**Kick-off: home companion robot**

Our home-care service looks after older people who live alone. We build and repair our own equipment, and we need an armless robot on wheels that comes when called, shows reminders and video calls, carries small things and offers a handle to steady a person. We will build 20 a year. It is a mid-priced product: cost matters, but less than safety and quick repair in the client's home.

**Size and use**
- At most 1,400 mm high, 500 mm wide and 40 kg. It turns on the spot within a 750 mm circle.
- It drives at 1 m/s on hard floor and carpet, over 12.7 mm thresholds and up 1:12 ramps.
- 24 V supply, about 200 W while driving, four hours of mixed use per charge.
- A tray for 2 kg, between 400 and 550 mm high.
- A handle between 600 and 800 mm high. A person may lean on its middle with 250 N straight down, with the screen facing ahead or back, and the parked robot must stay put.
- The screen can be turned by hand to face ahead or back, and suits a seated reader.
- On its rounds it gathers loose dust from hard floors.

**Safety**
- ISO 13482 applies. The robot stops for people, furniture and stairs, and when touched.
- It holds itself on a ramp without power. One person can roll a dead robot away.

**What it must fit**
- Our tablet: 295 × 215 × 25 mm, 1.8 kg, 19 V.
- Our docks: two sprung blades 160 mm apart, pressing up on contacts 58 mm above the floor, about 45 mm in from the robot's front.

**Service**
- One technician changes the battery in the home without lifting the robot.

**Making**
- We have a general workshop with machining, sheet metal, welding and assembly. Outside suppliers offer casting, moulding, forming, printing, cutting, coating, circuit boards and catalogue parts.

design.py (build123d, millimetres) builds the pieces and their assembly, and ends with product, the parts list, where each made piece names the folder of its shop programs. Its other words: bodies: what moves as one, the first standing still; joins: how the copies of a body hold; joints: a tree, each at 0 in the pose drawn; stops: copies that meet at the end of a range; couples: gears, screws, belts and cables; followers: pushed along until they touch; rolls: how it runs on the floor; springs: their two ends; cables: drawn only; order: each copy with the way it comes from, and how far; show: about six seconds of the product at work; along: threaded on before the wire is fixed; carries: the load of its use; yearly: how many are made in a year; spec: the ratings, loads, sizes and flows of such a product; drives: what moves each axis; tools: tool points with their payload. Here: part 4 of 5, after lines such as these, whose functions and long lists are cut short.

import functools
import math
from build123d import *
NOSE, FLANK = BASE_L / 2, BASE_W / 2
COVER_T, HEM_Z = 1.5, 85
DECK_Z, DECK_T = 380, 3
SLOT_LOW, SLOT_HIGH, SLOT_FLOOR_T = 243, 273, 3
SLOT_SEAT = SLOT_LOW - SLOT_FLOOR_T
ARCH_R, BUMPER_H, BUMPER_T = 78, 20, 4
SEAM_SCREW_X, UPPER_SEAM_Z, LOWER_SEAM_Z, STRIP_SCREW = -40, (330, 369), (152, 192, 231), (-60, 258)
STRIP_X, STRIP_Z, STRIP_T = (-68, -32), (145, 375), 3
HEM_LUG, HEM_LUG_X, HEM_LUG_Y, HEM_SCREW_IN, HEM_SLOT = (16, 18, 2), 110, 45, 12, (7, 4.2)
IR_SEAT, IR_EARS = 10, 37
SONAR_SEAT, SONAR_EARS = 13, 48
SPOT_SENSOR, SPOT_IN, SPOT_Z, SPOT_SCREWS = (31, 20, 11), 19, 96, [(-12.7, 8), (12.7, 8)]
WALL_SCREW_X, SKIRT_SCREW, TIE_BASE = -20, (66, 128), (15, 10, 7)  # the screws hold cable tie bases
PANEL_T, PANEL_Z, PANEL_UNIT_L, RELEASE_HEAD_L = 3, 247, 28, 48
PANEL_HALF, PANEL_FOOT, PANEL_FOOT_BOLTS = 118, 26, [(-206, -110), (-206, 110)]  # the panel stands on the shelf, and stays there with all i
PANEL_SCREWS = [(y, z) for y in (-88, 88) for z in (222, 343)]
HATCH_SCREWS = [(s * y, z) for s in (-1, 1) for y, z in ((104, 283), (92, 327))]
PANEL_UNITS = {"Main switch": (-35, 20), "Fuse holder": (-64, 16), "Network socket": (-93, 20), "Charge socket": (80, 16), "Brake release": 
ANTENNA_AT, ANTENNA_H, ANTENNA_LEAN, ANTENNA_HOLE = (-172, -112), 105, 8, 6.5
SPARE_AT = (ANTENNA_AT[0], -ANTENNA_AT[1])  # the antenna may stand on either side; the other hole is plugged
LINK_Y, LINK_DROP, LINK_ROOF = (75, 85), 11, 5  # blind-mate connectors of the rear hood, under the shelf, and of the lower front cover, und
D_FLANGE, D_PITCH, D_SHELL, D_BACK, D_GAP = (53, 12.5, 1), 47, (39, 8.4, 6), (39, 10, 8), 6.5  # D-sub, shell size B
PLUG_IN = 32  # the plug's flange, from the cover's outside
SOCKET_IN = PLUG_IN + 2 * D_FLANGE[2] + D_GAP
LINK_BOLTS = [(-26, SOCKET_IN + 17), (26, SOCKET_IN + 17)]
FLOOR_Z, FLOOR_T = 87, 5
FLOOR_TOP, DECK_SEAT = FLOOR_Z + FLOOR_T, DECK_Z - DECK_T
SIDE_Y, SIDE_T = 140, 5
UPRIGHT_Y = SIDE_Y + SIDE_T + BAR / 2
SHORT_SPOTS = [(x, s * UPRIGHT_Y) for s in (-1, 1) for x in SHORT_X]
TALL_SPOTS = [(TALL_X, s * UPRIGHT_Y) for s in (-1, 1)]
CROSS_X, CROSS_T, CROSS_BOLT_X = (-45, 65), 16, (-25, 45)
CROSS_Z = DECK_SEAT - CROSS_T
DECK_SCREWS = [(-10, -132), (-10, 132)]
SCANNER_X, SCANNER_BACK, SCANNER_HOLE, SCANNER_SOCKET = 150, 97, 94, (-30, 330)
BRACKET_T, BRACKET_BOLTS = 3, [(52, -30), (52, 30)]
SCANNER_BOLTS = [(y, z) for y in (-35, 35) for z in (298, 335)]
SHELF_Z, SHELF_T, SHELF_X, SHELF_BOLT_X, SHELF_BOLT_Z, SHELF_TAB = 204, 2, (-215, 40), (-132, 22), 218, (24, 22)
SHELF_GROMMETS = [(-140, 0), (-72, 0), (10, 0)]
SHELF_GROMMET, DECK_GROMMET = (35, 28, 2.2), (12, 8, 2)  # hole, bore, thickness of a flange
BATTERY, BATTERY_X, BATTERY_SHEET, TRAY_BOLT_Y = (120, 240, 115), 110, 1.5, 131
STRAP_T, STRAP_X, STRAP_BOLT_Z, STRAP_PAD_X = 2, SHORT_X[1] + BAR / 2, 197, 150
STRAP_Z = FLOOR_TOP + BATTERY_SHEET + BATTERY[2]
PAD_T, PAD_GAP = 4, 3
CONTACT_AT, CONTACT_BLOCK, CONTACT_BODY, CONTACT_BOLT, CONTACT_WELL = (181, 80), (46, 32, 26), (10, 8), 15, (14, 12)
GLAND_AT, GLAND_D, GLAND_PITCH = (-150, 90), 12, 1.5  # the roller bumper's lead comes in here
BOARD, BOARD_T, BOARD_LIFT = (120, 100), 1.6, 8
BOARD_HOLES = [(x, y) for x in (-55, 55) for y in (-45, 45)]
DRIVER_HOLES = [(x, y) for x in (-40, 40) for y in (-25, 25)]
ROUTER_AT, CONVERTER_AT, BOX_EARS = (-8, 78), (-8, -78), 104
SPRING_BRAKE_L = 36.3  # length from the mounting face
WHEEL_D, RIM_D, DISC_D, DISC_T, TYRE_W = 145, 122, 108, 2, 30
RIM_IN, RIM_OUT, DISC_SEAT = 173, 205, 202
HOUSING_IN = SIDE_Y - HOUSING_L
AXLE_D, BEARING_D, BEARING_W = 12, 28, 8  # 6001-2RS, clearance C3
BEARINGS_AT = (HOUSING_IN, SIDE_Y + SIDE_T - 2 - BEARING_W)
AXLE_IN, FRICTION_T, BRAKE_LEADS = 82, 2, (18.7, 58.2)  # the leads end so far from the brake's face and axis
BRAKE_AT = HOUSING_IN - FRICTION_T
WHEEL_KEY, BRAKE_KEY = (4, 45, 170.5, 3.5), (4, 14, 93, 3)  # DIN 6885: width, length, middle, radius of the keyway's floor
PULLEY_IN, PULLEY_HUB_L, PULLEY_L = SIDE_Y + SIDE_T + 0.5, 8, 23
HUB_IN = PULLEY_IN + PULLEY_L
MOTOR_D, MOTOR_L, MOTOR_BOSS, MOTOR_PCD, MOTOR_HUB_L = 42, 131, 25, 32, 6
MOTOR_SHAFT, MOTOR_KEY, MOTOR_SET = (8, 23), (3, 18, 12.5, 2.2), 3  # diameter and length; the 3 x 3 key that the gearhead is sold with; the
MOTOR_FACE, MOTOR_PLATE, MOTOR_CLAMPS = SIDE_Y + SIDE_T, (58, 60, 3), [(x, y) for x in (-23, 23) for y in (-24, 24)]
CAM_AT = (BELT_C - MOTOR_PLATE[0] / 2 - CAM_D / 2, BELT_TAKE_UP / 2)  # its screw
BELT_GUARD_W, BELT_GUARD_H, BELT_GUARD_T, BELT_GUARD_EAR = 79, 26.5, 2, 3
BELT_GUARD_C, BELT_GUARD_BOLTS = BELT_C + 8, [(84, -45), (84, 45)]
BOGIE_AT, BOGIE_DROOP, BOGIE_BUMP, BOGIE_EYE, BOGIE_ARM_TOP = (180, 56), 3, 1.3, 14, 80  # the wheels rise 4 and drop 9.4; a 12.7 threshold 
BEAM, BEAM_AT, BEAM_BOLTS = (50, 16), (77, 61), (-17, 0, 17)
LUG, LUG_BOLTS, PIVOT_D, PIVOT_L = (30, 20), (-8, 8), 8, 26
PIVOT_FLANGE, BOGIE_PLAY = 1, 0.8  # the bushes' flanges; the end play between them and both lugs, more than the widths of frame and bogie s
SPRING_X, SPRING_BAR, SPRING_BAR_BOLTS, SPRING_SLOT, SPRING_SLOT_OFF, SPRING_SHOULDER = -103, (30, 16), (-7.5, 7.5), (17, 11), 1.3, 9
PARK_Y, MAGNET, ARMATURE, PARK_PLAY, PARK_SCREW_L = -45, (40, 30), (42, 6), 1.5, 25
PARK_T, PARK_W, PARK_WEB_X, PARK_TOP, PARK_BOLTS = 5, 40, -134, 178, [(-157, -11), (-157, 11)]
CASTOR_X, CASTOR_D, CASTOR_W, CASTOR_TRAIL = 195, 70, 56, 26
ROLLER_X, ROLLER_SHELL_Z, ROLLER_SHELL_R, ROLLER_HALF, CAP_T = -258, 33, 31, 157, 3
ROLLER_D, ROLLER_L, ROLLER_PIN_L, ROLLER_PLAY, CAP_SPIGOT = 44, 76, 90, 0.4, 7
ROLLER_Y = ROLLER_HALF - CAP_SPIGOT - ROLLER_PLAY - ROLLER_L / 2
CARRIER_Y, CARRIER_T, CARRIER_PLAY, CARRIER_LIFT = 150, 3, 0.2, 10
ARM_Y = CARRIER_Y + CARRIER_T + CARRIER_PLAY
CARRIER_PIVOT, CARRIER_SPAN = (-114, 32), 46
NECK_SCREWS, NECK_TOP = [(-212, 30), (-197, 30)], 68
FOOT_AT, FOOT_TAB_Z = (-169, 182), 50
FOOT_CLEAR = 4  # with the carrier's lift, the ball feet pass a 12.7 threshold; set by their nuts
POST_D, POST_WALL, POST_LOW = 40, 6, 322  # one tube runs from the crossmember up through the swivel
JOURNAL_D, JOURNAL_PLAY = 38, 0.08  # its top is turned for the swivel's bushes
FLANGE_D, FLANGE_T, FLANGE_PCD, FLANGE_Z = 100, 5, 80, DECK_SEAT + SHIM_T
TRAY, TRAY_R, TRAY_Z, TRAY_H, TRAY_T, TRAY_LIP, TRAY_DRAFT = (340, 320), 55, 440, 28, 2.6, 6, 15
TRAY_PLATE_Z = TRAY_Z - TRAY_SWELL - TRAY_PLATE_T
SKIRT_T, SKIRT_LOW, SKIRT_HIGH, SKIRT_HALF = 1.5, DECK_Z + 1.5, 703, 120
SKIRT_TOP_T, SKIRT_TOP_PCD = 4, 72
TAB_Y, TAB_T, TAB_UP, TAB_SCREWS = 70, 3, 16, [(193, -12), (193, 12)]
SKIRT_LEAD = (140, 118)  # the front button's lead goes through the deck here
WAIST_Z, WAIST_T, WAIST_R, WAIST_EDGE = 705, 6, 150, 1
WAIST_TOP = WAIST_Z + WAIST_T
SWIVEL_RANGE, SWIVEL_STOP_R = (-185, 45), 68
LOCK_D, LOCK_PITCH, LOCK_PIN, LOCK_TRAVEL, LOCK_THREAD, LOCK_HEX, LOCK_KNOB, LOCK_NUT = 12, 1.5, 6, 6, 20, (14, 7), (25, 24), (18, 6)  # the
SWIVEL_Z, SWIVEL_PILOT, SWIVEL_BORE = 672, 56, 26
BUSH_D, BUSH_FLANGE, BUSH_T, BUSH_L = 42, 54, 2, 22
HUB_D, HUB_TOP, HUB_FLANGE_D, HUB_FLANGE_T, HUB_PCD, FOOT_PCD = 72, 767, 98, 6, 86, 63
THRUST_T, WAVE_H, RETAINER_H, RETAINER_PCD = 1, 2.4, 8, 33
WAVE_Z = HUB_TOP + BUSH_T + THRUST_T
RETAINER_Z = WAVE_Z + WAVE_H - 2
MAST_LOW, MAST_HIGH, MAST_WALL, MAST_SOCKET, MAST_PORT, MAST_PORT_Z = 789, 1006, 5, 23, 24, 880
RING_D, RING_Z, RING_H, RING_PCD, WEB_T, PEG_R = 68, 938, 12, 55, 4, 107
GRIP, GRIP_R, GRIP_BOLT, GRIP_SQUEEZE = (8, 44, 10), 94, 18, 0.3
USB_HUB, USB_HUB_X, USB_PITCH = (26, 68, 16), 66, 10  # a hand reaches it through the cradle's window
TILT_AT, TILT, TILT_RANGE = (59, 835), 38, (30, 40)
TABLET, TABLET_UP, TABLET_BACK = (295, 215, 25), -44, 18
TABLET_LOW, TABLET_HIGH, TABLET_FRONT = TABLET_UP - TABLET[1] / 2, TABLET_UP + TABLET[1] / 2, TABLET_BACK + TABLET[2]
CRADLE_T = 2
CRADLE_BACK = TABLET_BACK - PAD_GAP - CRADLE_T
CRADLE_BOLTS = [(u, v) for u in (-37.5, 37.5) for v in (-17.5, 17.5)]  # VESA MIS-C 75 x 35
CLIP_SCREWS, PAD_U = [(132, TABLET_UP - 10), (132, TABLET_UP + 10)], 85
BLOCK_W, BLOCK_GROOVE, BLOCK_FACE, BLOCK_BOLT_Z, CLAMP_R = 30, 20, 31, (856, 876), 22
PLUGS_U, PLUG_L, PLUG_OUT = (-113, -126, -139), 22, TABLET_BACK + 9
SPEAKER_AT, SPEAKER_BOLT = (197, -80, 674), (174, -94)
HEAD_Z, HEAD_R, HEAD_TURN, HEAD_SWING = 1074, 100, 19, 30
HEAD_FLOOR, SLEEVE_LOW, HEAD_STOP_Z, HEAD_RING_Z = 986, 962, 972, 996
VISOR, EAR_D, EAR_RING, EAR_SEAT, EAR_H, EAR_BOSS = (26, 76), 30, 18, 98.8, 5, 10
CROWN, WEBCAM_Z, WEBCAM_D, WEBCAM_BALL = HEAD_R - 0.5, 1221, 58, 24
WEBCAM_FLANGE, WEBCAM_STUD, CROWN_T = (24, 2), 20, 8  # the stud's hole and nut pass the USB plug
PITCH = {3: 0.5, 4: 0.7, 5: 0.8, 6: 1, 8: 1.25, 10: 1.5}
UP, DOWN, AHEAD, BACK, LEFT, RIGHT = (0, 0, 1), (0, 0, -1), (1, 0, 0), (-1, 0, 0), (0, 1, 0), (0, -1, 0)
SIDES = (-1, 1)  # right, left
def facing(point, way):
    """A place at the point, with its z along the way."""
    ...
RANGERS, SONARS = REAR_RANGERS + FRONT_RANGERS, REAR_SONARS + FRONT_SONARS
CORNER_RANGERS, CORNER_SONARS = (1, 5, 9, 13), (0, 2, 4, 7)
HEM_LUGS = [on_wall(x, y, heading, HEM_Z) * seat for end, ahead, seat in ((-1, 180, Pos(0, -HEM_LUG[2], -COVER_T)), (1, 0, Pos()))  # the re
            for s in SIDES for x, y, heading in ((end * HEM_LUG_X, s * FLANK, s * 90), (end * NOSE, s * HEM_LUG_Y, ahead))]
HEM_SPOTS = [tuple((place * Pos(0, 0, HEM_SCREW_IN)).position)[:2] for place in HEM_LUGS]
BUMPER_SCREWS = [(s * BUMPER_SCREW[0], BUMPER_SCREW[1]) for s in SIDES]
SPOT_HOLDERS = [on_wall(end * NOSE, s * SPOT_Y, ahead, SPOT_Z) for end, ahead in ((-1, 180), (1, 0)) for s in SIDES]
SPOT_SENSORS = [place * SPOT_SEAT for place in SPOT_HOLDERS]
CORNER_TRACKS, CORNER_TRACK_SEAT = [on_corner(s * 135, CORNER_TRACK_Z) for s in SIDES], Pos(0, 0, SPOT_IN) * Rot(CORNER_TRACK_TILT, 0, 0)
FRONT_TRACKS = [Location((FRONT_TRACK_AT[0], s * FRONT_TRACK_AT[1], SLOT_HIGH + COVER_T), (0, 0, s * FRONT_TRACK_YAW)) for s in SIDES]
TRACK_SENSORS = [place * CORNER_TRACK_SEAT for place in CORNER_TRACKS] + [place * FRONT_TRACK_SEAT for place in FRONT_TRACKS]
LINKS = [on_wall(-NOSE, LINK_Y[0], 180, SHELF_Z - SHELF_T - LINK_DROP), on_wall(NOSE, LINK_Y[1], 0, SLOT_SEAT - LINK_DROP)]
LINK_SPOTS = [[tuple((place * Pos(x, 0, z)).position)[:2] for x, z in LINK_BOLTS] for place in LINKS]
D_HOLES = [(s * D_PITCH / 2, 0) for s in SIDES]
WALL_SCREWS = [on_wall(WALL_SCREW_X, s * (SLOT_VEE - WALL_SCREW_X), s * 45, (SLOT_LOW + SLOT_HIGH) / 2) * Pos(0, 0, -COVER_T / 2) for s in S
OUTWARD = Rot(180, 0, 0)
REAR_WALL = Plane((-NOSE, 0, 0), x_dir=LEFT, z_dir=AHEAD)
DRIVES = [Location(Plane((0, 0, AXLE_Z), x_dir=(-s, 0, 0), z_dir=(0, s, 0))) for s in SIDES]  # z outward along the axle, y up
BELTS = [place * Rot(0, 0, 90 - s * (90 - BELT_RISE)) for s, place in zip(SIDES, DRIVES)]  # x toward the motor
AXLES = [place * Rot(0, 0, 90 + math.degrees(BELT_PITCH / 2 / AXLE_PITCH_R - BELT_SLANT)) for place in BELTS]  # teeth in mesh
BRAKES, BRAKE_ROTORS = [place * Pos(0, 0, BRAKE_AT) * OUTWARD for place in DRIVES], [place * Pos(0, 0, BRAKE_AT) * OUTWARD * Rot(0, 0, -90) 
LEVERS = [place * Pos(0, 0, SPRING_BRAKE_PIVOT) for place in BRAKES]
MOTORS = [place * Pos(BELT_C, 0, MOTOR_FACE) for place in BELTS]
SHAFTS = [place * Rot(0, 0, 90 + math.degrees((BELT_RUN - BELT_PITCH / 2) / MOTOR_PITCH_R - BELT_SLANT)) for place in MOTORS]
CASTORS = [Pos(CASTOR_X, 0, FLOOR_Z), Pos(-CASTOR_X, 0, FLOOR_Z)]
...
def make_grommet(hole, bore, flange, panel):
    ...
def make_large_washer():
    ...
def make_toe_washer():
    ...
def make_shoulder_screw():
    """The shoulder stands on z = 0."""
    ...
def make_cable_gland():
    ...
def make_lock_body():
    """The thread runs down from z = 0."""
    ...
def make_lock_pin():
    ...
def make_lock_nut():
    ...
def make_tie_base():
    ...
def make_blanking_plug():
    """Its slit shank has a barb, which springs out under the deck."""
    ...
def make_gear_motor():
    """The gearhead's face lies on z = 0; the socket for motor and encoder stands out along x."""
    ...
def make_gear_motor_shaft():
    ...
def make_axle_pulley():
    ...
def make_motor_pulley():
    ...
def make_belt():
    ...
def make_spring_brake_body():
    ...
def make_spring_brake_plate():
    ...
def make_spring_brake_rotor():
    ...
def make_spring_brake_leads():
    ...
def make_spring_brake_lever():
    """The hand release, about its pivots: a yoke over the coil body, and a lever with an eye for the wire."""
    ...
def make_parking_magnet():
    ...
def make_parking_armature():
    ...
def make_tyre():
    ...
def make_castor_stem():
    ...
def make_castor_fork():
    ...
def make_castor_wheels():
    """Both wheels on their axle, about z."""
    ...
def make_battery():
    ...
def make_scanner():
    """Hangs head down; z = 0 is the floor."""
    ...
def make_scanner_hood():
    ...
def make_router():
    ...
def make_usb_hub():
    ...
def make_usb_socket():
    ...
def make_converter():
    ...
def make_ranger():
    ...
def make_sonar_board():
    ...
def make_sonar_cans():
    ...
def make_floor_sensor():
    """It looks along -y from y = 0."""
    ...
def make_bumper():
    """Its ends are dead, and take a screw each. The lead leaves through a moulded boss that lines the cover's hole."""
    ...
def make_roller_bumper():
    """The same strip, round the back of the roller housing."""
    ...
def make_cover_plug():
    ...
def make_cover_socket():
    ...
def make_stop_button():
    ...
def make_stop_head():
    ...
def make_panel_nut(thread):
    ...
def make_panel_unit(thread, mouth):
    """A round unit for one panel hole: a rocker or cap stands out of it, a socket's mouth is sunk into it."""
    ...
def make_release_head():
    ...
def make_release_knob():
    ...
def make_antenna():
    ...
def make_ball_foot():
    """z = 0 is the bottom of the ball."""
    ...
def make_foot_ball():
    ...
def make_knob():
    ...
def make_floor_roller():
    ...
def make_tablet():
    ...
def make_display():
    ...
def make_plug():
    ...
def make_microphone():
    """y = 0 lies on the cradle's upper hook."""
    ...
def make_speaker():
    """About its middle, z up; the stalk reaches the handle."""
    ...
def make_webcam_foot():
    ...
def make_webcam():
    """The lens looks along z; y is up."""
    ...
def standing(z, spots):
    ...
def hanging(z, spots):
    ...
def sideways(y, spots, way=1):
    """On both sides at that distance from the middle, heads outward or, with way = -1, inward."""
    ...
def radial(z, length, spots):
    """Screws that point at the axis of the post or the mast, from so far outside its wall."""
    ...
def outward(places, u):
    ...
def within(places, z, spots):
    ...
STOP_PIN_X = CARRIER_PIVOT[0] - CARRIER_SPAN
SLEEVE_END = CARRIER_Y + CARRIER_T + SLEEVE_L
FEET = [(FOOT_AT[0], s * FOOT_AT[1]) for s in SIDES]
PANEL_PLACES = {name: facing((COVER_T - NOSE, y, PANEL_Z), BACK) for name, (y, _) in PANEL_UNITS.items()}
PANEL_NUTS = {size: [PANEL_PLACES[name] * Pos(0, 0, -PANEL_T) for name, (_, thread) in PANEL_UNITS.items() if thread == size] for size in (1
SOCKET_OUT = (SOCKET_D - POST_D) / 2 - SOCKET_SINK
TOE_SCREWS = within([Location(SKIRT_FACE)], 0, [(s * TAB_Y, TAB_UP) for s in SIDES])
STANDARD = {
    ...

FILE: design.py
    "Parking bracket screw": ("ISO4762 M5x12", standing(FLOOR_TOP + PARK_T, PARK_SPOTS)),
    "Side plate screw": ("ISO4762 M5x16", sideways(SIDE_Y, SIDE_BOLTS, -1)),
    "Housing screw": ("ISO4762 M4x16", within(DRIVES, SIDE_Y + SIDE_T, HOUSING_BOLTS)),
    "Brake screw": ("ISO4762 M4x45", [place * OUTWARD for place in within(DRIVES, BRAKE_AT - SPRING_BRAKE_L, BRAKE_BOLTS)]),
    "Motor screw": ("ISO7380 M4x10", within(MOTORS, MOTOR_PLATE[2], MOTOR_BOLTS)),
    "Motor plate washer": ("ISO7089 M4", [place * OUTWARD for place in within(MOTORS, -SIDE_T, MOTOR_CLAMPS)]),
    "Motor plate screw": ("ISO4762 M4x10", [place * OUTWARD for place in within(MOTORS, -SIDE_T - WASHERS[4][2], MOTOR_CLAMPS)]),  # from inboard, where the pulleys hide nothing
    "Cam screw": ("ISO7380 M4x8", within(BELTS, MOTOR_FACE + MOTOR_PLATE[2], [CAM_AT])),
    "Axle pulley screw": ("ISO4026 M5x12", [place * facing((WHEEL_KEY[3] + WHEEL_KEY[0] + 12, 0, PULLEY_IN + PULLEY_HUB_L / 2), AHEAD) for place in AXLES]),
    "Motor pulley screw": (f"ISO4026 M{MOTOR_SET}x6", [place * facing((MOTOR_KEY[3] + MOTOR_KEY[0] + 6, 0, PULLEY_IN - MOTOR_FACE + PULLEY_HUB_L - MOTOR_HUB_L / 2), AHEAD) for place in SHAFTS]),
    "Belt guard screw": ("ISO7380 M3x8", within(BELTS, SIDE_Y + SIDE_T + BELT_GUARD_EAR, BELT_GUARD_BOLTS)),
    "Wheel screw": ("ISO7380 M5x16", within(AXLES, DISC_SEAT + DISC_T + 1, [(0, 0)])),
    "Driver standoff": ("STANDOFF M3x12", sideways(SIDE_Y + SIDE_T, SIDE_STANDOFFS, -1)),
    "Driver screw": ("ISO7380 M3x6", within(DRIVERS, BOARD_T, DRIVER_HOLES)),
    "Battery tray screw": ("ISO7380 M4x6", standing(FLOOR_TOP + BATTERY_SHEET, BATTERY_TRAY_BOLTS)),
    "Strap screw": ("ISO7380 M4x12", [facing((STRAP_X + STRAP_T, s * UPRIGHT_Y, STRAP_BOLT_Z), AHEAD) for s in SIDES]),
    "Shelf nut": ("CLINCH M4", sideways(SIDE_Y - SHELF_T, [(x, SHELF_BOLT_Z) for x in SHELF_BOLT_X], -1)),
    "Shelf screw": ("ISO7380 M4x12", sideways(SIDE_Y + SIDE_T, [(x, SHELF_BOLT_Z) for x in SHELF_BOLT_X])),
    "Shelf standoff": ("STANDOFF M3x10", standing(SHELF_Z - SHELF_T, SHELF_STANDOFFS)),
    "Board screw": ("ISO7380 M3x6", within([POWER, CONTROL], BOARD_T, BOARD_HOLES)),
    "Box nut": ("CLINCH M3", hanging(SHELF_Z - SHELF_T, BOX_BOLTS)),
    "Box screw": ("ISO7380 M3x6", standing(SHELF_Z + 2, BOX_BOLTS)),
    "Panel foot nut": ("CLINCH M4", hanging(SHELF_Z - SHELF_T, PANEL_FOOT_BOLTS)),
    "Panel foot screw": ("ISO7380 M4x8", standing(SHELF_Z + PANEL_T, PANEL_FOOT_BOLTS)),
    "Socket holder nut": ("CLINCH M3", standing(SHELF_Z, LINK_SPOTS[0])),

    "Socket holder screw": ("ISO7380 M3x8", [place * facing((x, LINK_DROP - LINK_ROOF, z), RIGHT) for place in LINKS for x, z in LINK_BOLTS]),
    "Cover plug screw": ("TAPPING 2.9x9.5", within(LINKS, PLUG_IN + D_FLANGE[2], D_HOLES)),
    "Cover socket screw": ("TAPPING 2.9x9.5", [place * OUTWARD for place in within(LINKS, SOCKET_IN - D_FLANGE[2], D_HOLES)]),
    "Slot screw": ("ISO10642 M4x12", standing(SLOT_LOW, SHORT_SPOTS)),
    "Scanner screw": ("ISO4762 M5x10", [facing((SCANNER_BACK - BRACKET_T, y, z), BACK) for y, z in SCANNER_BOLTS]),
    "Bracket screw": ("ISO4762 M5x12", hanging(CROSS_Z - BRACKET_T, BRACKET_BOLTS)),
    "Crossmember screw": ("ISO4762 M5x16", sideways(SIDE_Y + SIDE_T, [(x, CROSS_Z + CROSS_T / 2) for x in CROSS_BOLT_X])),
    "Ranger screw": ("TAPPING 2.2x6.5", within(RANGERS, IR_SEAT + 1.5, [(s * IR_EARS / 2, 0) for s in SIDES])),
    "Sonar screw": ("TAPPING 2.2x6.5", within(SONARS, SONAR_SEAT + BOARD_T, [(s * SONAR_EARS / 2, 0) for s in SIDES])),
    "Strip screw": ("ISO7380 M3x6", sideways(FLANK, [STRIP_SCREW])),
    "Lower seam screw": ("ISO7380 M3x6", sideways(FLANK, [(SEAM_SCREW_X, z) for z in LOWER_SEAM_Z])),
    "Upper seam screw": ("ISO7380 M3x6", sideways(FLANK, [(SEAM_SCREW_X, z) for z in UPPER_SEAM_Z])),
    "Hem screw": ("ISO7380 M3x8", hanging(HEM_Z - 0.8, HEM_SPOTS[4:])),
    "Bumper nut": ("CLINCH M3", sideways(FLANK - COVER_T, BUMPER_SCREWS, -1)),
    "Bumper screw": ("ISO7380 M3x8", sideways(FLANK + BUMPER_T, BUMPER_SCREWS)),
    "Floor sensor screw": ("TAPPING 2.9x19", within(SPOT_SENSORS, SPOT_SENSOR[2] / 2, SPOT_SCREWS)),
    "Track sensor screw": ("TAPPING 2.9x19", within(TRACK_SENSORS, SPOT_SENSOR[2] / 2, SPOT_SCREWS)),
    "Tie screw": ("ISO7380 M3x8", [place * OUTWARD for place in WALL_SCREWS + SKIRT_SCREWS]),
    "Panel screw": ("ISO7380 M3x6", [facing((-NOSE, y, z), BACK) for y, z in PANEL_SCREWS + HATCH_SCREWS]),
    "Antenna nut": ("ISO4035 M6", hanging(DECK_SEAT, [ANTENNA_AT])),
    "Deck screw": ("ISO10642 M4x12", standing(DECK_Z, TALL_SPOTS + DECK_SCREWS)),
    "Hanger screw": ("ISO7380 M4x8", hanging(FLOOR_Z - CARRIER_T, HANGER_SPOTS)),
    "Carrier stop washer": ("ISO7089 M5", sideways(SLEEVE_END, [(STOP_PIN_X, CARRIER_PIVOT[1])])),
    "Carrier stop screw": ("ISO4762 M5x16", sideways(SLEEVE_END + 1, [(STOP_PIN_X, CARRIER_PIVOT[1])])),
    "Carrier nut": ("ISO7040 M5", sideways(CARRIER_Y, [CARRIER_PIVOT, (STOP_PIN_X, CARRIER_PIVOT[1])], -1)),
    "Neck screw": ("TAPPING 2.9x13", sideways(ARM_Y + CARRIER_T, NECK_SCREWS)),
    "Roller pin": ("ISO2338 6x90", sideways(ROLLER_HALF, [(ROLLER_X, ROLLER_D / 2)], -1)),
    "Cap screw": ("TAPPING 2.9x9.5", [facing((ROLLER_X - ROLLER_SHELL_R, s * (ROLLER_HALF - CAP_SPIGOT / 2), ROLLER_SHELL_Z), BACK) for s in SIDES]),
    "Foot nut": ("ISO4035 M6", hanging(FOOT_TAB_Z - CARRIER_T, FEET) + standing(FOOT_TAB_Z, FEET)),
    "Post screw": ("ISO10642 M6x12", radial(0, SOCKET_OUT, FLANGE_SET)),
    "Flange screw": ("ISO10642 M6x20", standing(FLANGE_Z + FLANGE_T, FLANGE_BOLTS)),
    "Tray screw": ("ISO7380 M4x12", hanging(TRAY_PLATE_Z, COLLAR_BOLTS)),
    "Collar screw": ("ISO4762 M4x20", [Pos(0, 0, TRAY_Z + TRAY_T) * facing(COLLAR_CLAMP, LEFT)]),
    "Tab screw": ("ISO7380 M3x6", standing(DECK_Z + TAB_T, TAB_BOLTS)),
    "Skirt screw": ("ISO7380 M3x6", outward(TOE_SCREWS, 0.8)),
    "Swivel collar screw": ("ISO10642 M6x12", radial(0, SOCKET_OUT, SWIVEL_SET)),
    "Skirt top screw": ("ISO10642 M4x10", standing(SKIRT_HIGH, SKIRT_TOP_BOLTS)),
    "Stop pin": ("ISO2338 6x12", hanging(WAIST_TOP, [(-SWIVEL_STOP_R, 0)])),
    "Hub screw": ("ISO4762 M5x12", standing(WAIST_TOP + HUB_FLANGE_T, HUB_BOLTS)),
    "Speaker screw": ("ISO7380 M4x12", standing(WAIST_TOP, [SPEAKER_BOLT])),
    "Cord grip screw": ("ISO7380 M3x16", standing(WAIST_TOP + GRIP[2], GRIP_BOLTS)),
    "Retainer screw": ("ISO10642 M3x16", standing(RETAINER_Z + RETAINER_H, RETAINER_BOLTS)),
    "Mast foot screw": ("ISO4762 M4x30", standing(MAST_LOW, FOOT_BOLTS)),
    "Mast screw": ("ISO10642 M6x12", radial(0, SOCKET_OUT, FOOT_SET)),
    "Ring set screw": ("ISO4026 M6x12", radial(RING_Z, 12, RING_SET)),
    "Cone screw": ("ISO7380 M4x12", standing(RING_Z + RING_H + WEB_T, RING_BOLTS)),
    "Ear nut": ("CLINCH M4", [place * OUTWARD for place in within([SCREEN], CRADLE_BACK - CRADLE_T, CRADLE_BOLTS)]),
    "Cradle screw": ("ISO7380 M4x6", within([SCREEN], CRADLE_BACK + CRADLE_T, CRADLE_BOLTS)),
    "Inner friction washer": ("NYLON M5", TILT_PINS),
    "Outer friction washer": ("NYLON M5", within(TILT_PINS, 1 + CRADLE_T, [(0, 0)])),
    "Tilt screw": ("ISO4762 M5x12", within(TILT_PINS, 2.6 + CRADLE_T, [(0, 0)])),
    "Tilt block screw": ("ISO4762 M5x16", [facing((BLOCK_FACE, 0, z), AHEAD) for z in BLOCK_BOLT_Z]),
    "Clip nut": ("CLINCH M3", within([SCREEN], CRADLE_BACK + CRADLE_T, CLIP_SCREWS)),
    "Clip screw": ("ISO7380 M3x6", [place * OUTWARD for place in within([SCREEN], CRADLE_BACK - CRADLE_T, CLIP_SCREWS)]),
    "Ear insert": ("INSERT M4x8", EARS),
    "Visor screw": ("ISO7380 M4x12", within(EARS, EAR_H, [(0, 0)])),
    "Head stop screw": ("ISO4762 M4x6", [facing((-POST_D / 2, 0, HEAD_STOP_Z), BACK)]),
}


def standard(name):
    size, places = STANDARD[name]
    return copies(make_standard(size), places)


def copies(piece, places):
    return [place * piece for place in places]


def upright_plates(y, thickness):
    """Places for a flat piece drawn as seen from the right, on both sides of the base."""
    return [Location(Plane.XZ.offset(y)), Location(Plane.XZ.offset(-y - thickness))]


if __name__ == "__main__":
    assembly = Compound(children=[
        Pos(0, 0, FLOOR_Z) * make_floor_plate(),  # Floor plate-1
        *copies(make_side_plate(), upright_plates(SIDE_Y, SIDE_T)),  # Side plate
        *copies(make_short_upright(), [Location((x, y, FLOOR_TOP), (0, 0, 180 * (y < 0))) for x, y in SHORT_SPOTS]),  # Short upright
        *copies(make_tall_upright(), [Location((x, y, FLOOR_TOP), (0, 0, 180 * (y < 0))) for x, y in TALL_SPOTS]),  # Tall upright
        Pos(0, 0, CROSS_Z) * make_crossmember(),  # Crossmember-1
        *copies(make_pivot_lug(), LUGS),  # Pivot lug
        upright_plates(SIDE_Y, SIDE_T)[0] * make_right_drive_plate(),  # Right drive plate-1
        upright_plates(SIDE_Y, SIDE_T)[1] * make_left_drive_plate(),  # Left drive plate-1
        *copies(make_flanged_bush(PIVOT_D + 0.06, PIVOT_D + 2, 15, PIVOT_FLANGE, 5.5), sideways(SIDE_Y, [BOGIE_AT], -1)),  # Pivot bush
        Pos(BEAM_AT[0], SIDE_Y, BEAM_AT[1]) * Location(Plane.XZ) * make_bogie_beam(),  # Bogie beam-1
        Pos(SPRING_X, SIDE_Y, SPRING_Z - SPRING_BAR[1] / 2) * Location(Plane.XZ) * make_spring_bar(),  # Spring bar-1
        *copies(make_bearing_housing(), outward(DRIVES, HOUSING_IN)),  # Bearing housing
        *copies(make_bearing_outer_ring(), [place * Pos(0, 0, u) for place in DRIVES for u in BEARINGS_AT]),  # Bearing outer ring
        *copies(make_bearing_inner_ring(), [place * Pos(0, 0, u) for place in DRIVES for u in BEARINGS_AT]),  # Bearing inner ring
        *copies(make_axle(), outward(AXLES, AXLE_IN)),  # Axle
        *copies(make_key(*WHEEL_KEY), AXLES),  # Wheel key
        *copies(make_key(*BRAKE_KEY), AXLES),  # Brake key
        *copies(make_axle_spacer(), outward(AXLES, BEARINGS_AT[1] + BEARING_W)),  # Axle spacer
        *copies(make_axle_pulley(), outward(AXLES, PULLEY_IN)),  # Axle pulley
        *copies(make_wheel_rim(), outward(AXLES, HUB_IN)),  # Wheel rim
        *copies(make_tyre(), outward(AXLES, (RIM_IN + RIM_OUT) / 2)),  # Tyre
        *copies(make_wheel_disc(), outward(AXLES, DISC_SEAT)),  # Wheel disc
        *copies(make_large_washer(), outward(AXLES, DISC_SEAT + DISC_T)),  # Wheel washer
        *copies(make_friction_plate(), outward(DRIVES, BRAKE_AT)),  # Friction plate
        *copies(make_spring_brake_body(), BRAKES),  # Brake
        *copies(make_spring_brake_plate(), BRAKES),  # Brake armature
        *copies(make_spring_brake_leads(), BRAKES),  # Brake leads
        *copies(make_spring_brake_lever(), LEVERS),  # Brake lever
        *copies(make_spring_brake_rotor(), BRAKE_ROTORS),  # Brake rotor
        *copies(make_gear_motor(), MOTORS),  # Gear motor
        *copies(make_gear_motor_shaft(), SHAFTS),  # Gear motor shaft
        *copies(make_key(*MOTOR_KEY), SHAFTS),  # Motor key
        *copies(make_motor_plate(), MOTORS),  # Motor plate
        *copies(make_belt_cam(), within(BELTS, MOTOR_FACE, [CAM_AT])),  # Belt cam
        *copies(make_motor_pulley(), outward(SHAFTS, PULLEY_IN - MOTOR_FACE)),  # Motor pulley
        *copies(make_belt(), outward(BELTS, PULLEY_IN + (PULLEY_HUB_L + PULLEY_L) / 2)),  # Belt
        *copies(make_belt_guard(), outward(BELTS, SIDE_Y + SIDE_T)),  # Belt guard
        *copies(make_castor_stem(), CASTORS),  # Castor stem
        *copies(make_castor_fork(), CASTORS),  # Castor fork
        *copies(make_castor_wheels(), [place * facing((CASTOR_TRAIL, 0, CASTOR_D / 2 - FLOOR_Z), LEFT) for place in CASTORS]),  # Castor wheels
        Pos(SPRING_X, 0, FLOOR_TOP) * make_spring_post(),  # Spring post-1
        Pos(SPRING_X, 0, SPRING_Z) * make_bogie_spring(),  # Bogie spring-1
        Pos(*PARK_AT, SPRING_Z) * make_parking_magnet(),  # Parking magnet-1
        Pos(*PARK_AT, ARMATURE_Z) * make_parking_armature(),  # Parking armature-1
        Pos(0, PARK_Y, 0) * make_parking_bracket(),  # Parking bracket-1
        Pos(*GLAND_AT, FLOOR_TOP) * make_cable_gland(),  # Cable gland-1
        *copies(make_contact_block(), standing(FLOOR_Z - CONTACT_BLOCK[2], CONTACTS)),  # Contact block
        *copies(make_charging_contact(), standing(FLOOR_Z - CONTACT_BLOCK[2], CONTACTS)),  # Charging contact
        Pos(BATTERY_X, 0, FLOOR_TOP) * make_battery_tray(),  # Battery tray-1
        Pos(BATTERY_X, 0, FLOOR_TOP + BATTERY_SHEET) * make_battery(),  # Battery-1
        Location() * make_battery_strap(),  # Battery strap-1
        *copies(make_pad(), [Pos(STRAP_PAD_X, 0, STRAP_Z + PAD_GAP - PAD_T), *within([SCREEN], TABLET_BACK - PAD_GAP, [(s * PAD_U, TABLET_UP) for s in SIDES])]),  # Pad
        Pos(0, 0, SHELF_Z) * make_shelf(),  # Shelf-1
        *copies(make_grommet(*SHELF_GROMMET, SHELF_T), standing(SHELF_Z, SHELF_GROMMETS)),  # Grommet
        POWER * make_power_board(),  # Power board-1
        CONTROL * make_control_board(),  # Control board-1
        *copies(make_driver_board(), DRIVERS),  # Driver board
        Pos(*ROUTER_AT, SHELF_Z) * make_router(),  # Router-1
        Pos(*CONVERTER_AT, SHELF_Z) * make_converter(),  # Tablet converter-1
        Pos(0, 0, CROSS_Z) * make_scanner_bracket(),  # Scanner bracket-1
        Pos(SCANNER_X, 0, 0) * make_scanner(),  # Laser scanner-1
        Pos(SCANNER_X, 0, 0) * make_scanner_hood(),  # Laser scanner hood-1
        Pos(0, 0, SLOT_SEAT) * make_slot_floor(),  # Slot floor-1
        Pos(0, 0, SLOT_LOW) * make_slot_wall(),  # Slot wall-1
        Pos(0, 0, SLOT_HIGH) * make_slot_ceiling(),  # Slot ceiling-1
        Location() * make_rear_cover(),  # Rear cover-1
        Location() * make_lower_front_cover(),  # Lower front cover-1
        Location() * make_upper_front_cover(),  # Upper front cover-1
        Pos(0, 0, DECK_SEAT) * make_rear_deck(),  # Rear deck-1
        Pos(0, 0, DECK_SEAT) * make_front_deck(),  # Front deck-1
        *copies(make_hem_lug(), [place * Pos(0, HEM_LUG[2], 0) * Rot(90, 0, 0) for place in HEM_LUGS]),  # Hem lug
        *copies(make_shoulder_screw(), hanging(FLOOR_Z, HEM_SPOTS[:4])),  # Hem shoulder screw
        *copies(make_toe_washer(), hanging(HEM_Z, HEM_SPOTS[4:])),  # Hem washer
        *copies(make_plug_holder(), LINKS),  # Plug holder
        *copies(make_cover_plug(), outward(LINKS, PLUG_IN)),  # Cover plug
        *copies(make_socket_holder(), LINKS),  # Socket holder
        *copies(make_cover_socket(), [place * Rot(0, 180, 0) for place in outward(LINKS, SOCKET_IN)]),  # Cover socket
        *copies(make_tie_base(), outward(WALL_SCREWS, COVER_T) + outward(SKIRT_SCREWS, SKIRT_T)),  # Tie base
        Pos(*SKIRT_LEAD, DECK_Z) * make_grommet(*DECK_GROMMET, DECK_T),  # Deck grommet-1
        *copies(make_seam_strip(), upright_plates(FLANK - COVER_T - STRIP_T, STRIP_T)),  # Seam strip
        Location(REAR_WALL.offset(COVER_T)) * make_connector_panel(),  # Connector panel-1
        Location(REAR_WALL) * make_rear_hatch(),  # Rear hatch-1
        PANEL_PLACES["Main switch"] * make_panel_unit(PANEL_UNITS["Main switch"][1], 3),  # Main switch-1
        PANEL_PLACES["Fuse holder"] * make_panel_unit(PANEL_UNITS["Fuse holder"][1], 2),  # Fuse holder-1
        PANEL_PLACES["Network socket"] * make_panel_unit(PANEL_UNITS["Network socket"][1], -12),  # Network socket-1
        PANEL_PLACES["Charge socket"] * make_panel_unit(PANEL_UNITS["Charge socket"][1], -10),  # Charge socket-1
        PANEL_PLACES["Brake release"] * make_release_head(),  # Brake release-1
        PANEL_PLACES["Brake release"] * make_release_knob(),  # Brake release knob-1
        *copies(make_panel_nut(20), [*PANEL_NUTS[20], HEAD * Pos(0, 0, CROWN - CROWN_T)]),  # Large panel nut
        *copies(make_panel_nut(16), PANEL_NUTS[16]),  # Small panel nut
        *copies(make_stop_button(), STOPS),  # Stop button
        *copies(make_stop_head(), STOPS),  # Stop button head
        *copies(make_panel_nut(22), [STOPS[0] * Pos(0, 0, -DECK_T), GUARD * Pos(0, 0, -SKIRT_T)]),  # Stop button nut
        Pos(*ANTENNA_AT, DECK_Z) * make_antenna(),  # Antenna-1
        Pos(*SPARE_AT, DECK_Z) * make_blanking_plug(),  # Blanking plug-1
        *copies(make_ranger_holder(), [place for k, place in enumerate(RANGERS) if k not in CORNER_RANGERS]),  # Ranger holder
        *copies(make_corner_ranger_holder(), [RANGERS[k] for k in CORNER_RANGERS]),  # Corner ranger holder
        *copies(make_sonar_holder(), [place for k, place in enumerate(SONARS) if k not in CORNER_SONARS]),  # Sonar holder
        *copies(make_corner_sonar_holder(), [SONARS[k] for k in CORNER_SONARS]),  # Corner sonar holder
        *copies(make_ranger(), RANGERS),  # Infrared ranger
        *copies(make_sonar_board(), SONARS),  # Sonar
        *copies(make_sonar_cans(), SONARS),  # Sonar transducers
        *copies(make_floor_sensor_holder(), SPOT_HOLDERS),  # Floor sensor holder
        *copies(make_floor_sensor(), SPOT_SENSORS),  # Floor sensor
        *copies(make_corner_track_holder(), CORNER_TRACKS),  # Corner track holder
        *copies(make_front_track_holder(), FRONT_TRACKS),  # Front track holder
        *copies(make_floor_sensor(), TRACK_SENSORS),  # Track sensor
        *copies(make_bumper(), [Rot(0, 0, 180), Location()]),  # Bumper
        *copies(make_roller_hanger(), HANGERS),  # Roller hanger
        Location() * make_right_roller_arm(),  # Right roller arm-1
        Location() * make_left_roller_arm(),  # Left roller arm-1
        *copies(make_pivot_sleeve(), sideways(CARRIER_Y + CARRIER_T, [CARRIER_PIVOT, (STOP_PIN_X, CARRIER_PIVOT[1])])),  # Pivot sleeve
        *copies(make_knob(), sideways(SLEEVE_END, [CARRIER_PIVOT])),  # Carrier knob
        Pos(ROLLER_X, 0, 0) * make_roller_housing(),  # Roller housing-1
        Pos(ROLLER_X, 0, 0) * make_roller_bumper(),  # Roller bumper-1
        *copies(make_roller_cap(), [Location(Plane((ROLLER_X, s * ROLLER_HALF, ROLLER_SHELL_Z), x_dir=(-s, 0, 0), z_dir=(0, s, 0))) for s in SIDES]),  # Roller cap
        *copies(make_floor_roller(), sideways(ROLLER_Y, [(ROLLER_X, ROLLER_D / 2)])),  # Floor roller

        *copies(make_ball_foot(), standing(FOOT_CLEAR, FEET)),  # Ball foot
        *copies(make_foot_ball(), standing(FOOT_CLEAR, FEET)),  # Foot ball
        Pos(0, 0, DECK_SEAT) * make_post_shim(),  # Post shim-1
        Pos(0, 0, FLANGE_Z) * make_post_flange(),  # Post flange-1
        Pos(0, 0, POST_LOW) * make_post(),  # Post-1
        Pos(0, 0, TRAY_Z) * make_tray(),  # Tray-1
        Pos(0, 0, TRAY_PLATE_Z) * make_tray_plate(),  # Tray plate-1
        Pos(0, 0, TRAY_Z + TRAY_T) * make_tray_collar(),  # Tray collar-1
        Location() * make_skirt(),  # Skirt-1
        Pos(0, 0, SKIRT_HIGH - SKIRT_TOP_T) * make_skirt_top(),  # Skirt top-1
        *copies(make_skirt_tab(), [Pos(0, s * TAB_Y, DECK_Z) for s in SIDES]),  # Skirt tab
        *copies(make_toe_washer(), TOE_SCREWS),  # Skirt washer
        GUARD * make_button_guard(),  # Button guard-1
        Pos(0, 0, SWIVEL_Z) * make_swivel_collar(),  # Swivel collar-1
        Pos(0, 0, WAIST_Z) * make_waist_plate(),  # Waist plate-1
        Pos(0, 0, WAIST_Z) * make_swivel_hub(),  # Swivel hub-1
        *copies(make_flanged_bush(JOURNAL_D, BUSH_D, BUSH_FLANGE, BUSH_T, BUSH_L), [Pos(0, 0, WAIST_Z) * OUTWARD, Pos(0, 0, HUB_TOP)]),  # Swivel bush
        Pos(0, 0, HUB_TOP + BUSH_T) * make_thrust_washer(),  # Thrust washer-1
        Pos(0, 0, WAVE_Z) * make_wave_washer(),  # Wave spring-1
        Pos(0, 0, RETAINER_Z) * make_retaining_collar(),  # Retaining collar-1
        LOCK * make_lock_body(),  # Swivel lock-1
        LOCK * make_lock_pin(),  # Swivel lock pin-1
        Pos(*LOCK_AT, SKIRT_HIGH - SKIRT_TOP_T) * OUTWARD * make_lock_nut(),  # Swivel lock nut-1
        Pos(*SPEAKER_AT) * make_speaker(),  # Speaker-1
        Pos(USB_HUB_X, 0, WAIST_TOP) * make_usb_hub(),  # USB hub-1
        CORD_GRIP * make_cord_grip(),  # Cord grip-1
        Pos(0, 0, HUB_TOP) * make_mast_foot(),  # Mast foot-1
        Pos(0, 0, MAST_LOW) * make_mast(),  # Mast-1
        Pos(0, 0, RING_Z) * make_mast_ring(),  # Mast ring-1
        Pos(0, 0, WAIST_TOP) * make_torso_cone(),  # Torso cone-1
        Pos(TILT_AT[0], 0, TILT_AT[1]) * make_tilt_block(),  # Tilt block-1
        *copies(make_disc_spring(), outward(TILT_PINS, 2 + CRADLE_T)),  # Disc spring
        *copies(make_tilt_ear(), [SCREEN * Rot(0, 0, 180), SCREEN]),  # Tilt ear
        SCREEN * make_cradle(),  # Cradle-1
        SCREEN * make_tablet_clip(),  # Tablet clip-1
        SCREEN * make_tablet(),  # Tablet-1
        SCREEN * make_display(),  # Tablet display-1
        SCREEN * Pos(PLUGS_U[0], TABLET_LOW, PLUG_OUT) * make_plug(),  # Power plug-1
        SCREEN * Pos(PLUGS_U[1], TABLET_LOW, PLUG_OUT) * make_plug(),  # USB plug-1
        SCREEN * Pos(PLUGS_U[2], TABLET_LOW, PLUG_OUT) * make_plug(),  # Network plug-1
        SCREEN * Pos(0, TABLET_HIGH + 0.5 + CRADLE_T, 0) * make_microphone(),  # Microphone-1
        HEAD * make_head(),  # Head-1
        Pos(0, 0, HEAD_RING_Z) * make_o_ring(),  # Friction ring-1
        HEAD * make_visor(),  # Visor-1
        USB_SOCKET * make_usb_socket(),  # USB socket-1
        HEAD * Pos(0, 0, CROWN) * make_webcam_foot(),  # Webcam foot-1
        HEAD * Location(Plane.YZ.shift_origin((0, 0, WEBCAM_Z - HEAD_Z))) * make_webcam(),  # Webcam-1
        *standard("Upright screw"),  # Upright screw
        *standard("Spring post screw"),  # Spring post screw
        *standard("Lug screw"),  # Lug screw
        *standard("Pivot pin"),  # Pivot pin
        *standard("Beam screw"),  # Beam screw
        *standard("Spring bar screw"),  # Spring bar screw
        *standard("Castor nut"),  # Castor nut
        *standard("Contact nut"),  # Contact nut
        *standard("Contact block screw"),  # Contact block screw
        *standard("Magnet screw"),  # Magnet screw
        *standard("Armature screw"),  # Armature screw
        *standard("Armature nut"),  # Armature nut
        *standard("Parking bracket screw"),  # Parking bracket screw
        *standard("Side plate screw"),  # Side plate screw
        *standard("Housing screw"),  # Housing screw
        *standard("Brake screw"),  # Brake screw
        *standard("Motor screw"),  # Motor screw
        *standard("Motor plate washer"),  # Motor plate washer
        *standard("Motor plate screw"),  # Motor plate screw
        *standard("Cam screw"),  # Cam screw
        *standard("Axle pulley screw"),  # Axle pulley screw
        *standard("Motor pulley screw"),  # Motor pulley screw
        *standard("Belt guard screw"),  # Belt guard screw
        *standard("Wheel screw"),  # Wheel screw
        *standard("Driver standoff"),  # Driver standoff
        *standard("Driver screw"),  # Driver screw
        *standard("Battery tray screw"),  # Battery tray screw
        *standard("Strap screw"),  # Strap screw
        *standard("Shelf nut"),  # Shelf nut
        *standard("Shelf screw"),  # Shelf screw
        *standard("Shelf standoff"),  # Shelf standoff
        *standard("Board screw"),  # Board screw
        *standard("Box nut"),  # Box nut
        *standard("Box screw"),  # Box screw
        *standard("Panel foot nut"),  # Panel foot nut
        *standard("Panel foot screw"),  # Panel foot screw
        *standard("Socket holder nut"),  # Socket holder nut
        *standard("Socket holder screw"),  # Socket holder screw
        *standard("Cover plug screw"),  # Cover plug screw
        *standard("Cover socket screw"),  # Cover socket screw
        *standard("Slot screw"),  # Slot screw
        *standard("Scanner screw"),  # Scanner screw
        *standard("Bracket screw"),  # Bracket screw
        *standard("Crossmember screw"),  # Crossmember screw
        *standard("Ranger screw"),  # Ranger screw
        *standard("Sonar screw"),  # Sonar screw
        *standard("Strip screw"),  # Strip screw
        *standard("Lower seam screw"),  # Lower seam screw
        *standard("Upper seam screw"),  # Upper seam screw
        *standard("Hem screw"),  # Hem screw
        *standard("Bumper nut"),  # Bumper nut
        *standard("Bumper screw"),  # Bumper screw
        *standard("Floor sensor screw"),  # Floor sensor screw
        *standard("Track sensor screw"),  # Track sensor screw
        *standard("Tie screw"),  # Tie screw
        *standard("Panel screw"),  # Panel screw
        *standard("Antenna nut"),  # Antenna nut
        *standard("Deck screw"),  # Deck screw
        *standard("Hanger screw"),  # Hanger screw
        *standard("Carrier stop washer"),  # Carrier stop washer
        *standard("Carrier stop screw"),  # Carrier stop screw
        *standard("Carrier nut"),  # Carrier nut
        *standard("Neck screw"),  # Neck screw
        *standard("Roller pin"),  # Roller pin
        *standard("Cap screw"),  # Cap screw
        *standard("Foot nut"),  # Foot nut
        *standard("Post screw"),  # Post screw
        *standard("Flange screw"),  # Flange screw
        *standard("Tray screw"),  # Tray screw
        *standard("Collar screw"),  # Collar screw
        *standard("Tab screw"),  # Tab screw
        *standard("Skirt screw"),  # Skirt screw
        *standard("Swivel collar screw"),  # Swivel collar screw
        *standard("Skirt top screw"),  # Skirt top screw
        *standard("Stop pin"),  # Stop pin
        *standard("Hub screw"),  # Hub screw
        *standard("Speaker screw"),  # Speaker screw
        *standard("Cord grip screw"),  # Cord grip screw
        *standard("Retainer screw"),  # Retainer screw
        *standard("Mast foot screw"),  # Mast foot screw
        *standard("Mast screw"),  # Mast screw
        *standard("Ring set screw"),  # Ring set screw
        *standard("Cone screw"),  # Cone screw
        *standard("Ear nut"),  # Ear nut
        *standard("Cradle screw"),  # Cradle screw
        *standard("Inner friction washer"),  # Inner friction washer
        *standard("Outer friction washer"),  # Outer friction washer
        *standard("Tilt screw"),  # Tilt screw
        *standard("Tilt block screw"),  # Tilt block screw
        *standard("Clip nut"),  # Clip nut
        *standard("Clip screw"),  # Clip screw
        *standard("Ear insert"),  # Ear insert
        *standard("Visor screw"),  # Visor screw
        *standard("Head stop screw"),  # Head stop screw
    ])


# ================================================================ the product
WHITE, PURPLE, LILAC, BLACK = "#e4e6dc paint", "#3d3560 paint", "#7a70a8 paint", "#161616 paint"
SHEET, BAR_STOCK, NYLON = "aluminium 5052-H32", "aluminium 6061-T6", "PA12"
MADE = {
    "Floor plate": (SHEET, "aluminium"), "Side plate": (SHEET, "aluminium"), "Short upright": (BAR_STOCK, "aluminium"), "Tall upright": (BAR_STOCK, "aluminium"),
    "Crossmember": (BAR_STOCK, "aluminium"), "Bearing housing": (BAR_STOCK, "aluminium"), "Axle": ("stainless steel 303", "stainless steel"),
    "Axle spacer": ("stainless steel 303", "stainless steel"), "Wheel rim": (BAR_STOCK, "black anodised"), "Wheel disc": (SHEET, PURPLE),
    "Friction plate": ("stainless steel 304", "stainless steel"), "Belt guard": (NYLON, "black plastic"), "Cord grip": (NYLON, "black plastic"),
    "Right drive plate": (SHEET, "black anodised"), "Left drive plate": (SHEET, "black anodised"), "Bogie beam": (BAR_STOCK, "aluminium"), "Spring bar": (BAR_STOCK, "aluminium"),
    "Pivot lug": (BAR_STOCK, "aluminium"), "Spring post": (BAR_STOCK, "aluminium"), "Bogie spring": ("spring steel", "steel"),
    "Motor plate": ("stainless steel 304", "stainless steel"), "Belt cam": ("stainless steel 304", "stainless steel"),
    "Hem lug": (SHEET, "aluminium"), "Floor sensor holder": (NYLON, "black plastic"), "Post shim": (SHEET, "black anodised"),
    "Contact block": ("acetal (POM)", "black plastic"), "Charging contact": ("brass C360", "nickel"), "Battery tray": (SHEET, "aluminium"), "Battery strap": (SHEET, "aluminium"),
    "Pad": ("foam", "black foam"), "Shelf": (SHEET, "aluminium"), "Power board": ("FR4", "green plastic"), "Control board": ("FR4", "green plastic"), "Driver board": ("FR4", "green plastic"),
    "Scanner bracket": (SHEET, "aluminium"), "Slot floor": (SHEET, WHITE), "Slot wall": (SHEET, WHITE), "Slot ceiling": (SHEET, WHITE),
    "Rear cover": (SHEET, WHITE), "Lower front cover": (SHEET, PURPLE), "Upper front cover": (SHEET, PURPLE), "Rear deck": (SHEET, WHITE), "Front deck": (SHEET, PURPLE),
    "Seam strip": (SHEET, WHITE), "Connector panel": (SHEET, "aluminium"), "Rear hatch": (SHEET, WHITE),
    "Ranger holder": (NYLON, "black plastic"), "Corner ranger holder": (NYLON, "black plastic"), "Sonar holder": (NYLON, "grey plastic"), "Corner sonar holder": (NYLON, "grey plastic"),
    "Roller hanger": (SHEET, "aluminium"), "Right roller arm": (SHEET, "aluminium"), "Left roller arm": (SHEET, "aluminium"), "Pivot sleeve": ("brass C360", "brass"),
    "Roller housing": (NYLON, LILAC), "Roller cap": (NYLON, "#7d888c plastic"), "Post flange": (BAR_STOCK, "aluminium"), "Post": (BAR_STOCK, "aluminium"),
    "Tray": ("ABS", "black plastic"), "Tray plate": (SHEET, "black anodised"), "Tray collar": (BAR_STOCK, "black anodised"),
    "Skirt": (SHEET, LILAC), "Skirt top": (SHEET, LILAC), "Skirt tab": (SHEET, "aluminium"), "Button guard": ("acetal (POM)", "#e8c410 plastic"),
    "Swivel collar": (BAR_STOCK, "aluminium"), "Waist plate": (SHEET, "#d9d9d2 paint"), "Swivel hub": (BAR_STOCK, "aluminium"), "Thrust washer": ("stainless steel 304", "stainless steel"),
    "Retaining collar": (BAR_STOCK, "aluminium"), "Mast foot": (BAR_STOCK, "aluminium"), "Mast": (BAR_STOCK, "aluminium"), "Mast ring": (BAR_STOCK, "aluminium"),
    "Torso cone": (NYLON, LILAC), "Tilt block": (BAR_STOCK, "aluminium"), "Tilt ear": (SHEET, "black anodised"), "Cradle": (SHEET, BLACK), "Tablet clip": (SHEET, BLACK),
    "Head": (NYLON, "#ecebdc paint"), "Visor": (NYLON, BLACK),
    "Parking bracket": (SHEET, "aluminium"), "Plug holder": (NYLON, "black plastic"), "Socket holder": (NYLON, "black plastic"),
    "Corner track holder": (NYLON, "black plastic"), "Front track holder": (NYLON, "black plastic"),
}


def unit(name, material, finish, grams, threads=(), **more):
    return {"bought": name, "material": material, "finish": finish, "grams": grams, **({"threads": list(threads)} if threads else {}), **more}


def thread(male, d, start, end, pitch=None):
    return {"male": male, "d": d, "pitch": pitch or PITCH[d], "from": start, "to": end}


def along_z(male, d, z0, z1, pitch=None, spot=(0, 0)):
    return thread(male, d, (*spot, z0), (*spot, z1), pitch)


def panel_unit(name, sold_as, finish):
    return {name: unit(sold_as, "pa6", finish, 18, [along_z(True, PANEL_UNITS[name][1], 0, -12, 1)])}


GEAR_MOTOR = "planetary gear motor 42 mm, 24 V, 60 W, 3.3 A, 20:1, 150 rpm, 2.8 N m, keyed shaft 8, 250 N side load, with 500-line encoder"
BRAKE = "spring-applied brake 4 N m, 24 V, bore 11, 87 x 36.3, with hand release"
CASTOR = "twin-wheel castor 70, M10 x 15, 60 kg"
SCANNER = "laser scanner 270 degrees, 24 V 8 W, Ethernet"
SONAR = "ultrasonic ranger module 5 V, I2C"
STOP = "emergency stop button 22 mm, 30 mm low head, twist release, 2 NC, side terminals"
PLUNGER = "index plunger M12 x 1.5, pin 6, travel 6, without rest position"
RELEASE = "twist-lock control cable, 16 mm panel head, 35 mm pull"
BALL_FOOT = "ball castor with stem 15, M6 x 30, nylon ball, 10 kg"
STRIP = "pressure-sensitive bumper strip 20 x 4, contact switch with 8k2 end resistor and lead"
TABLET_PC = "tablet computer 12.1 inch, 19 V 45 W"
WEBCAM = "ball webcam, USB 5 V, on a friction foot"
BOUGHT = {
    "Bearing outer ring": {"bought": "BEARING 6001"}, "Bearing inner ring": {"bought": "BEARING 6001"},
    "Wheel key": unit("feather key 4 x 4 x 45, round ends, steel C45", "steel C45", "steel", 5.5),
    "Brake key": unit("feather key 4 x 4 x 14, round ends, steel C45", "steel C45", "steel", 1.6),
    "Motor key": unit("feather key 3 x 3 x 18, round ends, steel C45", "steel C45", "steel", 1.2),
    "Wheel washer": unit("large or penny washer ISO7093 M5, 15 x 1, zinc steel", "mild steel", "zinc steel", 1.2),
    "Axle pulley": unit("timing pulley T5, 40 teeth, 10 mm belt, no flanges, bore 12, keyway", "aluminium 6061", "aluminium", 135, [thread(False, 5, (7.5, 0, PULLEY_HUB_L / 2), (20, 0, PULLEY_HUB_L / 2))]),
    "Motor pulley": unit("timing pulley T5, 36 teeth, 10 mm belt, bore 8, keyway, hub 23", "aluminium 6061", "aluminium", 105, [thread(False, MOTOR_SET, *[(r, 0, PULLEY_HUB_L - MOTOR_HUB_L / 2) for r in (5.4, 11.5)])]),
    "Belt": unit("timing belt T5, 10 wide, endless, 390 long, 78 teeth", "rubber", "black rubber", 9, flexible=True),
    "Tyre": unit("solid polyurethane stretch-on tyre 145 x 30, for a 122 rim", "TPU", "#9a9a90 rubber", 160),
    "Brake": unit(BRAKE, "mild steel S235", "zinc steel", 613), "Brake armature": unit(BRAKE, "mild steel S235", "nitrided grey steel", 207),
    "Brake rotor": unit(BRAKE, "steel hub, aluminium disc with linings", "black linings", 80), "Brake leads": unit(BRAKE, "copper wire in silicone", "red silicone", 0.31),
    "Brake lever": unit(BRAKE, "mild steel S235", "zinc steel", 55),
    "Brake release": unit(RELEASE, "zinc steel", "zinc steel", 45, [along_z(True, PANEL_UNITS["Brake release"][1], 0, -12, 1)]), "Brake release knob": unit(RELEASE, "zinc steel", "grey plastic", 15),
    "Gear motor": unit(GEAR_MOTOR, "steel", "steel", 800, [along_z(False, 4, 0, -8, spot=spot) for spot in MOTOR_BOLTS]),
    "Gear motor shaft": unit(GEAR_MOTOR, "steel C45", "steel", 12),
    "Parking magnet": unit("permanent holding magnet 40 x 30, 300 N, released by 24 V 6 W", "mild steel", "zinc steel", 230, [along_z(False, 5, 0, 12)]),
    "Parking armature": unit("armature plate 42 x 6 for a holding magnet, M5", "mild steel", "zinc steel", 64, [along_z(False, 5, 0, ARMATURE[1])]),
    "Castor stem": unit(CASTOR, "zinc steel", "zinc steel", 35, [along_z(True, 10, 0, 15)]), "Castor fork": unit(CASTOR, "pa6", "#8c9090 plastic", 60),
    "Castor wheels": unit(CASTOR, "pa6", "#b4b8b4 plastic", 110),
    "Pivot bush": unit("flanged plain bush 8 x 10 x 5.5, flange 15, plastic", "filled pa6 with solid lubricant", "dark grey plastic", 0.4),
    "Swivel bush": unit("flanged plain bush 38 x 42 x 22, flange 54, plastic", "filled pa6 with solid lubricant", "dark grey plastic", 10),
    "Wave spring": unit("wave spring washer for bearing 6205, 51.6 x 43.5 x 0.6, 100 N", "spring steel", "steel", 2.9, flexible=True),
    "Disc spring": unit("disc spring DIN 2093 A, 10 x 5.2 x 0.5, 325 N", "spring steel", "blackened steel", 0.2, flexible=True),
    "Swivel lock": unit(PLUNGER, "mild steel", "blackened steel", 16, [along_z(True, LOCK_D, -1, -LOCK_THREAD, LOCK_PITCH)]), "Swivel lock pin": unit(PLUNGER, "hardened steel", "black plastic", 16),
    "Swivel lock nut": unit("thin hexagon nut ISO 8675 M12 x 1.5", "mild steel", "zinc steel", 8, [along_z(False, LOCK_D, 0, LOCK_NUT[1], LOCK_PITCH)]),
    **dict.fromkeys(("Skirt washer", "Hem washer"), unit("large or penny washer ISO7093 M3, 9 x 0.8, stainless", "stainless steel 304", "stainless steel", 0.35)),
    "Hem shoulder screw": unit("shoulder screw 4 x 6, M3, 12.9", "alloy steel 12.9", "blackened steel", 1.7, [along_z(True, 3, -1.5, -7)]),
    "Cable gland": unit("cable gland M12 x 1.5, for 3 to 6.5 mm", "pa6", "grey plastic", 4, [along_z(True, GLAND_D, 0, -8, GLAND_PITCH)]),
    "Cover plug": unit("blind-mate D-sub plug 21W1, 20 poles 5 A and a coaxial contact, floating 2 mm", "zinc steel", "zinc steel", 16),
    "Cover socket": unit("blind-mate D-sub socket 21W1, 20 poles 5 A and a coaxial contact, with lead-in", "zinc steel", "zinc steel", 16),
    "Tie base": unit("screw-on cable tie base 15 x 10 x 7, M3", "pa6", "white plastic", 1, [along_z(False, 3, 0, TIE_BASE[2])]),
    "Blanking plug": unit("snap-in blanking plug for a 6.5 mm hole", "pa6", "black plastic", 0.4),
    "Floor sensor": unit("laser distance switch 12 V 0.4 W, red spot, class 1, 20 to 300 mm, NPN", "ABS", "black plastic", 20),
    "Track sensor": unit("infrared time-of-flight distance switch 12 V 0.4 W, 50 to 1000 mm, 30 ms, NPN", "ABS", "black plastic", 20),
    "Friction ring": {"bought": "ORING 40x2.5"},
    "Grommet": unit("rubber grommet for a 35 mm hole, 35 x 28, 2 mm panel", "rubber", "black rubber", 5, flexible=True),
    "Deck grommet": unit("rubber grommet for a 12 mm hole, 12 x 8, 3 mm panel", "rubber", "black rubber", 1, flexible=True),
    "Battery": unit("lithium-ion battery pack 24 V 20 Ah with thermistor, separate charge port and a protection board that opens the charge minus for a full, hot or cold cell", "ABS", "#23406e plastic", 5000),
    "Router": unit("wireless router 12 V 5 W, 4 ports", "ABS", "dark grey plastic", 220),
    "Tablet converter": unit("DC-DC converter 24 V to 19 V 75 W", "aluminium", "aluminium", 280),
    "Laser scanner": unit(SCANNER, "aluminium", "#e0b400 paint", 1000, [thread(False, 5, (SCANNER_BACK - SCANNER_X, y, z), (SCANNER_BACK - SCANNER_X + 9, y, z)) for y, z in SCANNER_BOLTS]),
    "Laser scanner hood": unit(SCANNER, "PC", "black plastic", 200),
    "Infrared ranger": unit("infrared distance sensor module 5 V, I2C, 4 to 50 cm", "ABS", "black plastic", 4),
    "Sonar": unit(SONAR, "FR4", "#a01830 plastic", 5), "Sonar transducers": unit(SONAR, "aluminium", "aluminium", 4),
    "Bumper": unit(STRIP, "rubber EPDM", "black rubber", 70), "Roller bumper": unit(STRIP + ", 300 long", "rubber EPDM", "black rubber", 30),
    **panel_unit("Main switch", "round rocker switch with an M20 body, 24 V DC 10 A", "red plastic"), **panel_unit("Fuse holder", "panel fuse holder 16 mm with 30 A fuse", "black plastic"),
    **panel_unit("Network socket", "RJ45 panel socket 20 mm", "black plastic"), **panel_unit("Charge socket", "keyed charging socket 16 mm, 4 poles with drive inhibit, 10 A", "black plastic"),
    "Large panel nut": unit("panel nut M20 x 1", "pa6", "black plastic", 1, [along_z(False, 20, 0, -4, 1)]),
    "Small panel nut": unit("panel nut M16 x 1", "pa6", "black plastic", 1, [along_z(False, 16, 0, -4, 1)]),
    "Stop button": unit(STOP, "pa6", "black plastic", 30, [along_z(True, 22, 0, -14, 1.5)]), "Stop button head": unit(STOP, "pa6", "#d01830 plastic", 8),
    "Stop button nut": unit("panel nut M22 x 1.5", "pa6", "grey plastic", 2, [along_z(False, 22, 0, -4, 1.5)]),
    "Antenna": unit("rod antenna 2.4 GHz with knuckle and bulkhead stud", "ABS", "black plastic", 15, [along_z(True, 6, 0, -11)]),
    "Carrier knob": unit("fluted thumb knob 22, M5 x 15", "pa6", "black plastic", 11, [along_z(True, 5, 0, -15)]),
    "Floor roller": unit("dusting roller 44 x 76, bore 6.2, on a nylon core", "pa6", "#5a4a90 plastic", 45),
    "Ball foot": unit(BALL_FOOT, "zinc steel", "zinc steel", 45, [along_z(True, 6, 26, FOOT_TAB_Z + 6)]), "Foot ball": unit(BALL_FOOT, "pa6", "white plastic", 2),
    "Tablet": unit(TABLET_PC, "ABS", "#26282a plastic", 1650), "Tablet display": unit(TABLET_PC, "glass", "#4c5458 plastic", 150),
    "Power plug": unit("moulded DC plug on its lead", "PVC", "black plastic", 6), "USB plug": unit("moulded USB plug on its lead", "PVC", "white plastic", 6),
    "Network plug": unit("moulded RJ45 plug on its lead", "PVC", "#2070d0 plastic", 6),
    "USB hub": unit("self-powered USB hub, 4 ports, 7 to 24 V in, 5 V 3 A out, adhesive foot", "ABS", "black plastic", 45),
    "USB socket": unit("moulded USB socket on its extension lead", "PVC", "black plastic", 8),
    "Microphone": unit("stereo microphone, USB 5 V, adhesive foot", "ABS", "black plastic", 70),
    "Speaker": unit("speaker pod 3 W with amplifier, USB 5 V", "ABS", "black plastic", 140, [along_z(False, 4, WAIST_Z - SPEAKER_AT[2], WAIST_Z - SPEAKER_AT[2] - 9, spot=(SPEAKER_BOLT[0] - SPEAKER_AT[0], SPEAKER_BOLT[1] - SPEAKER_AT[1]))]),
    "Webcam foot": unit(WEBCAM, "ABS", "black plastic", 16, [along_z(True, WEBCAM_STUD, -WEBCAM_FLANGE[1], -CROWN_T - 6, 1)]), "Webcam": unit(WEBCAM, "ABS", "#1c1e20 plastic", 70),
}
PIECES = {**{name: {"folder": name.lower().replace(" ", "_"), "material": material, "finish": finish} for name, (material, finish) in MADE.items()},
          **BOUGHT, **{name: {"bought": size, **({"finish": "stainless steel"} if size.startswith("ISO7380") else {})} for name, (size, _) in STANDARD.items()}}


def some(name, *numbers):
    return [f"{name}-{n}" for n in numbers]


def first(name, count):
    return some(name, *range(1, count + 1))


def every(*names):
    """All copies of these standard parts."""
    return [copy for name in names for copy in first(name, len(STANDARD[name][1]))]
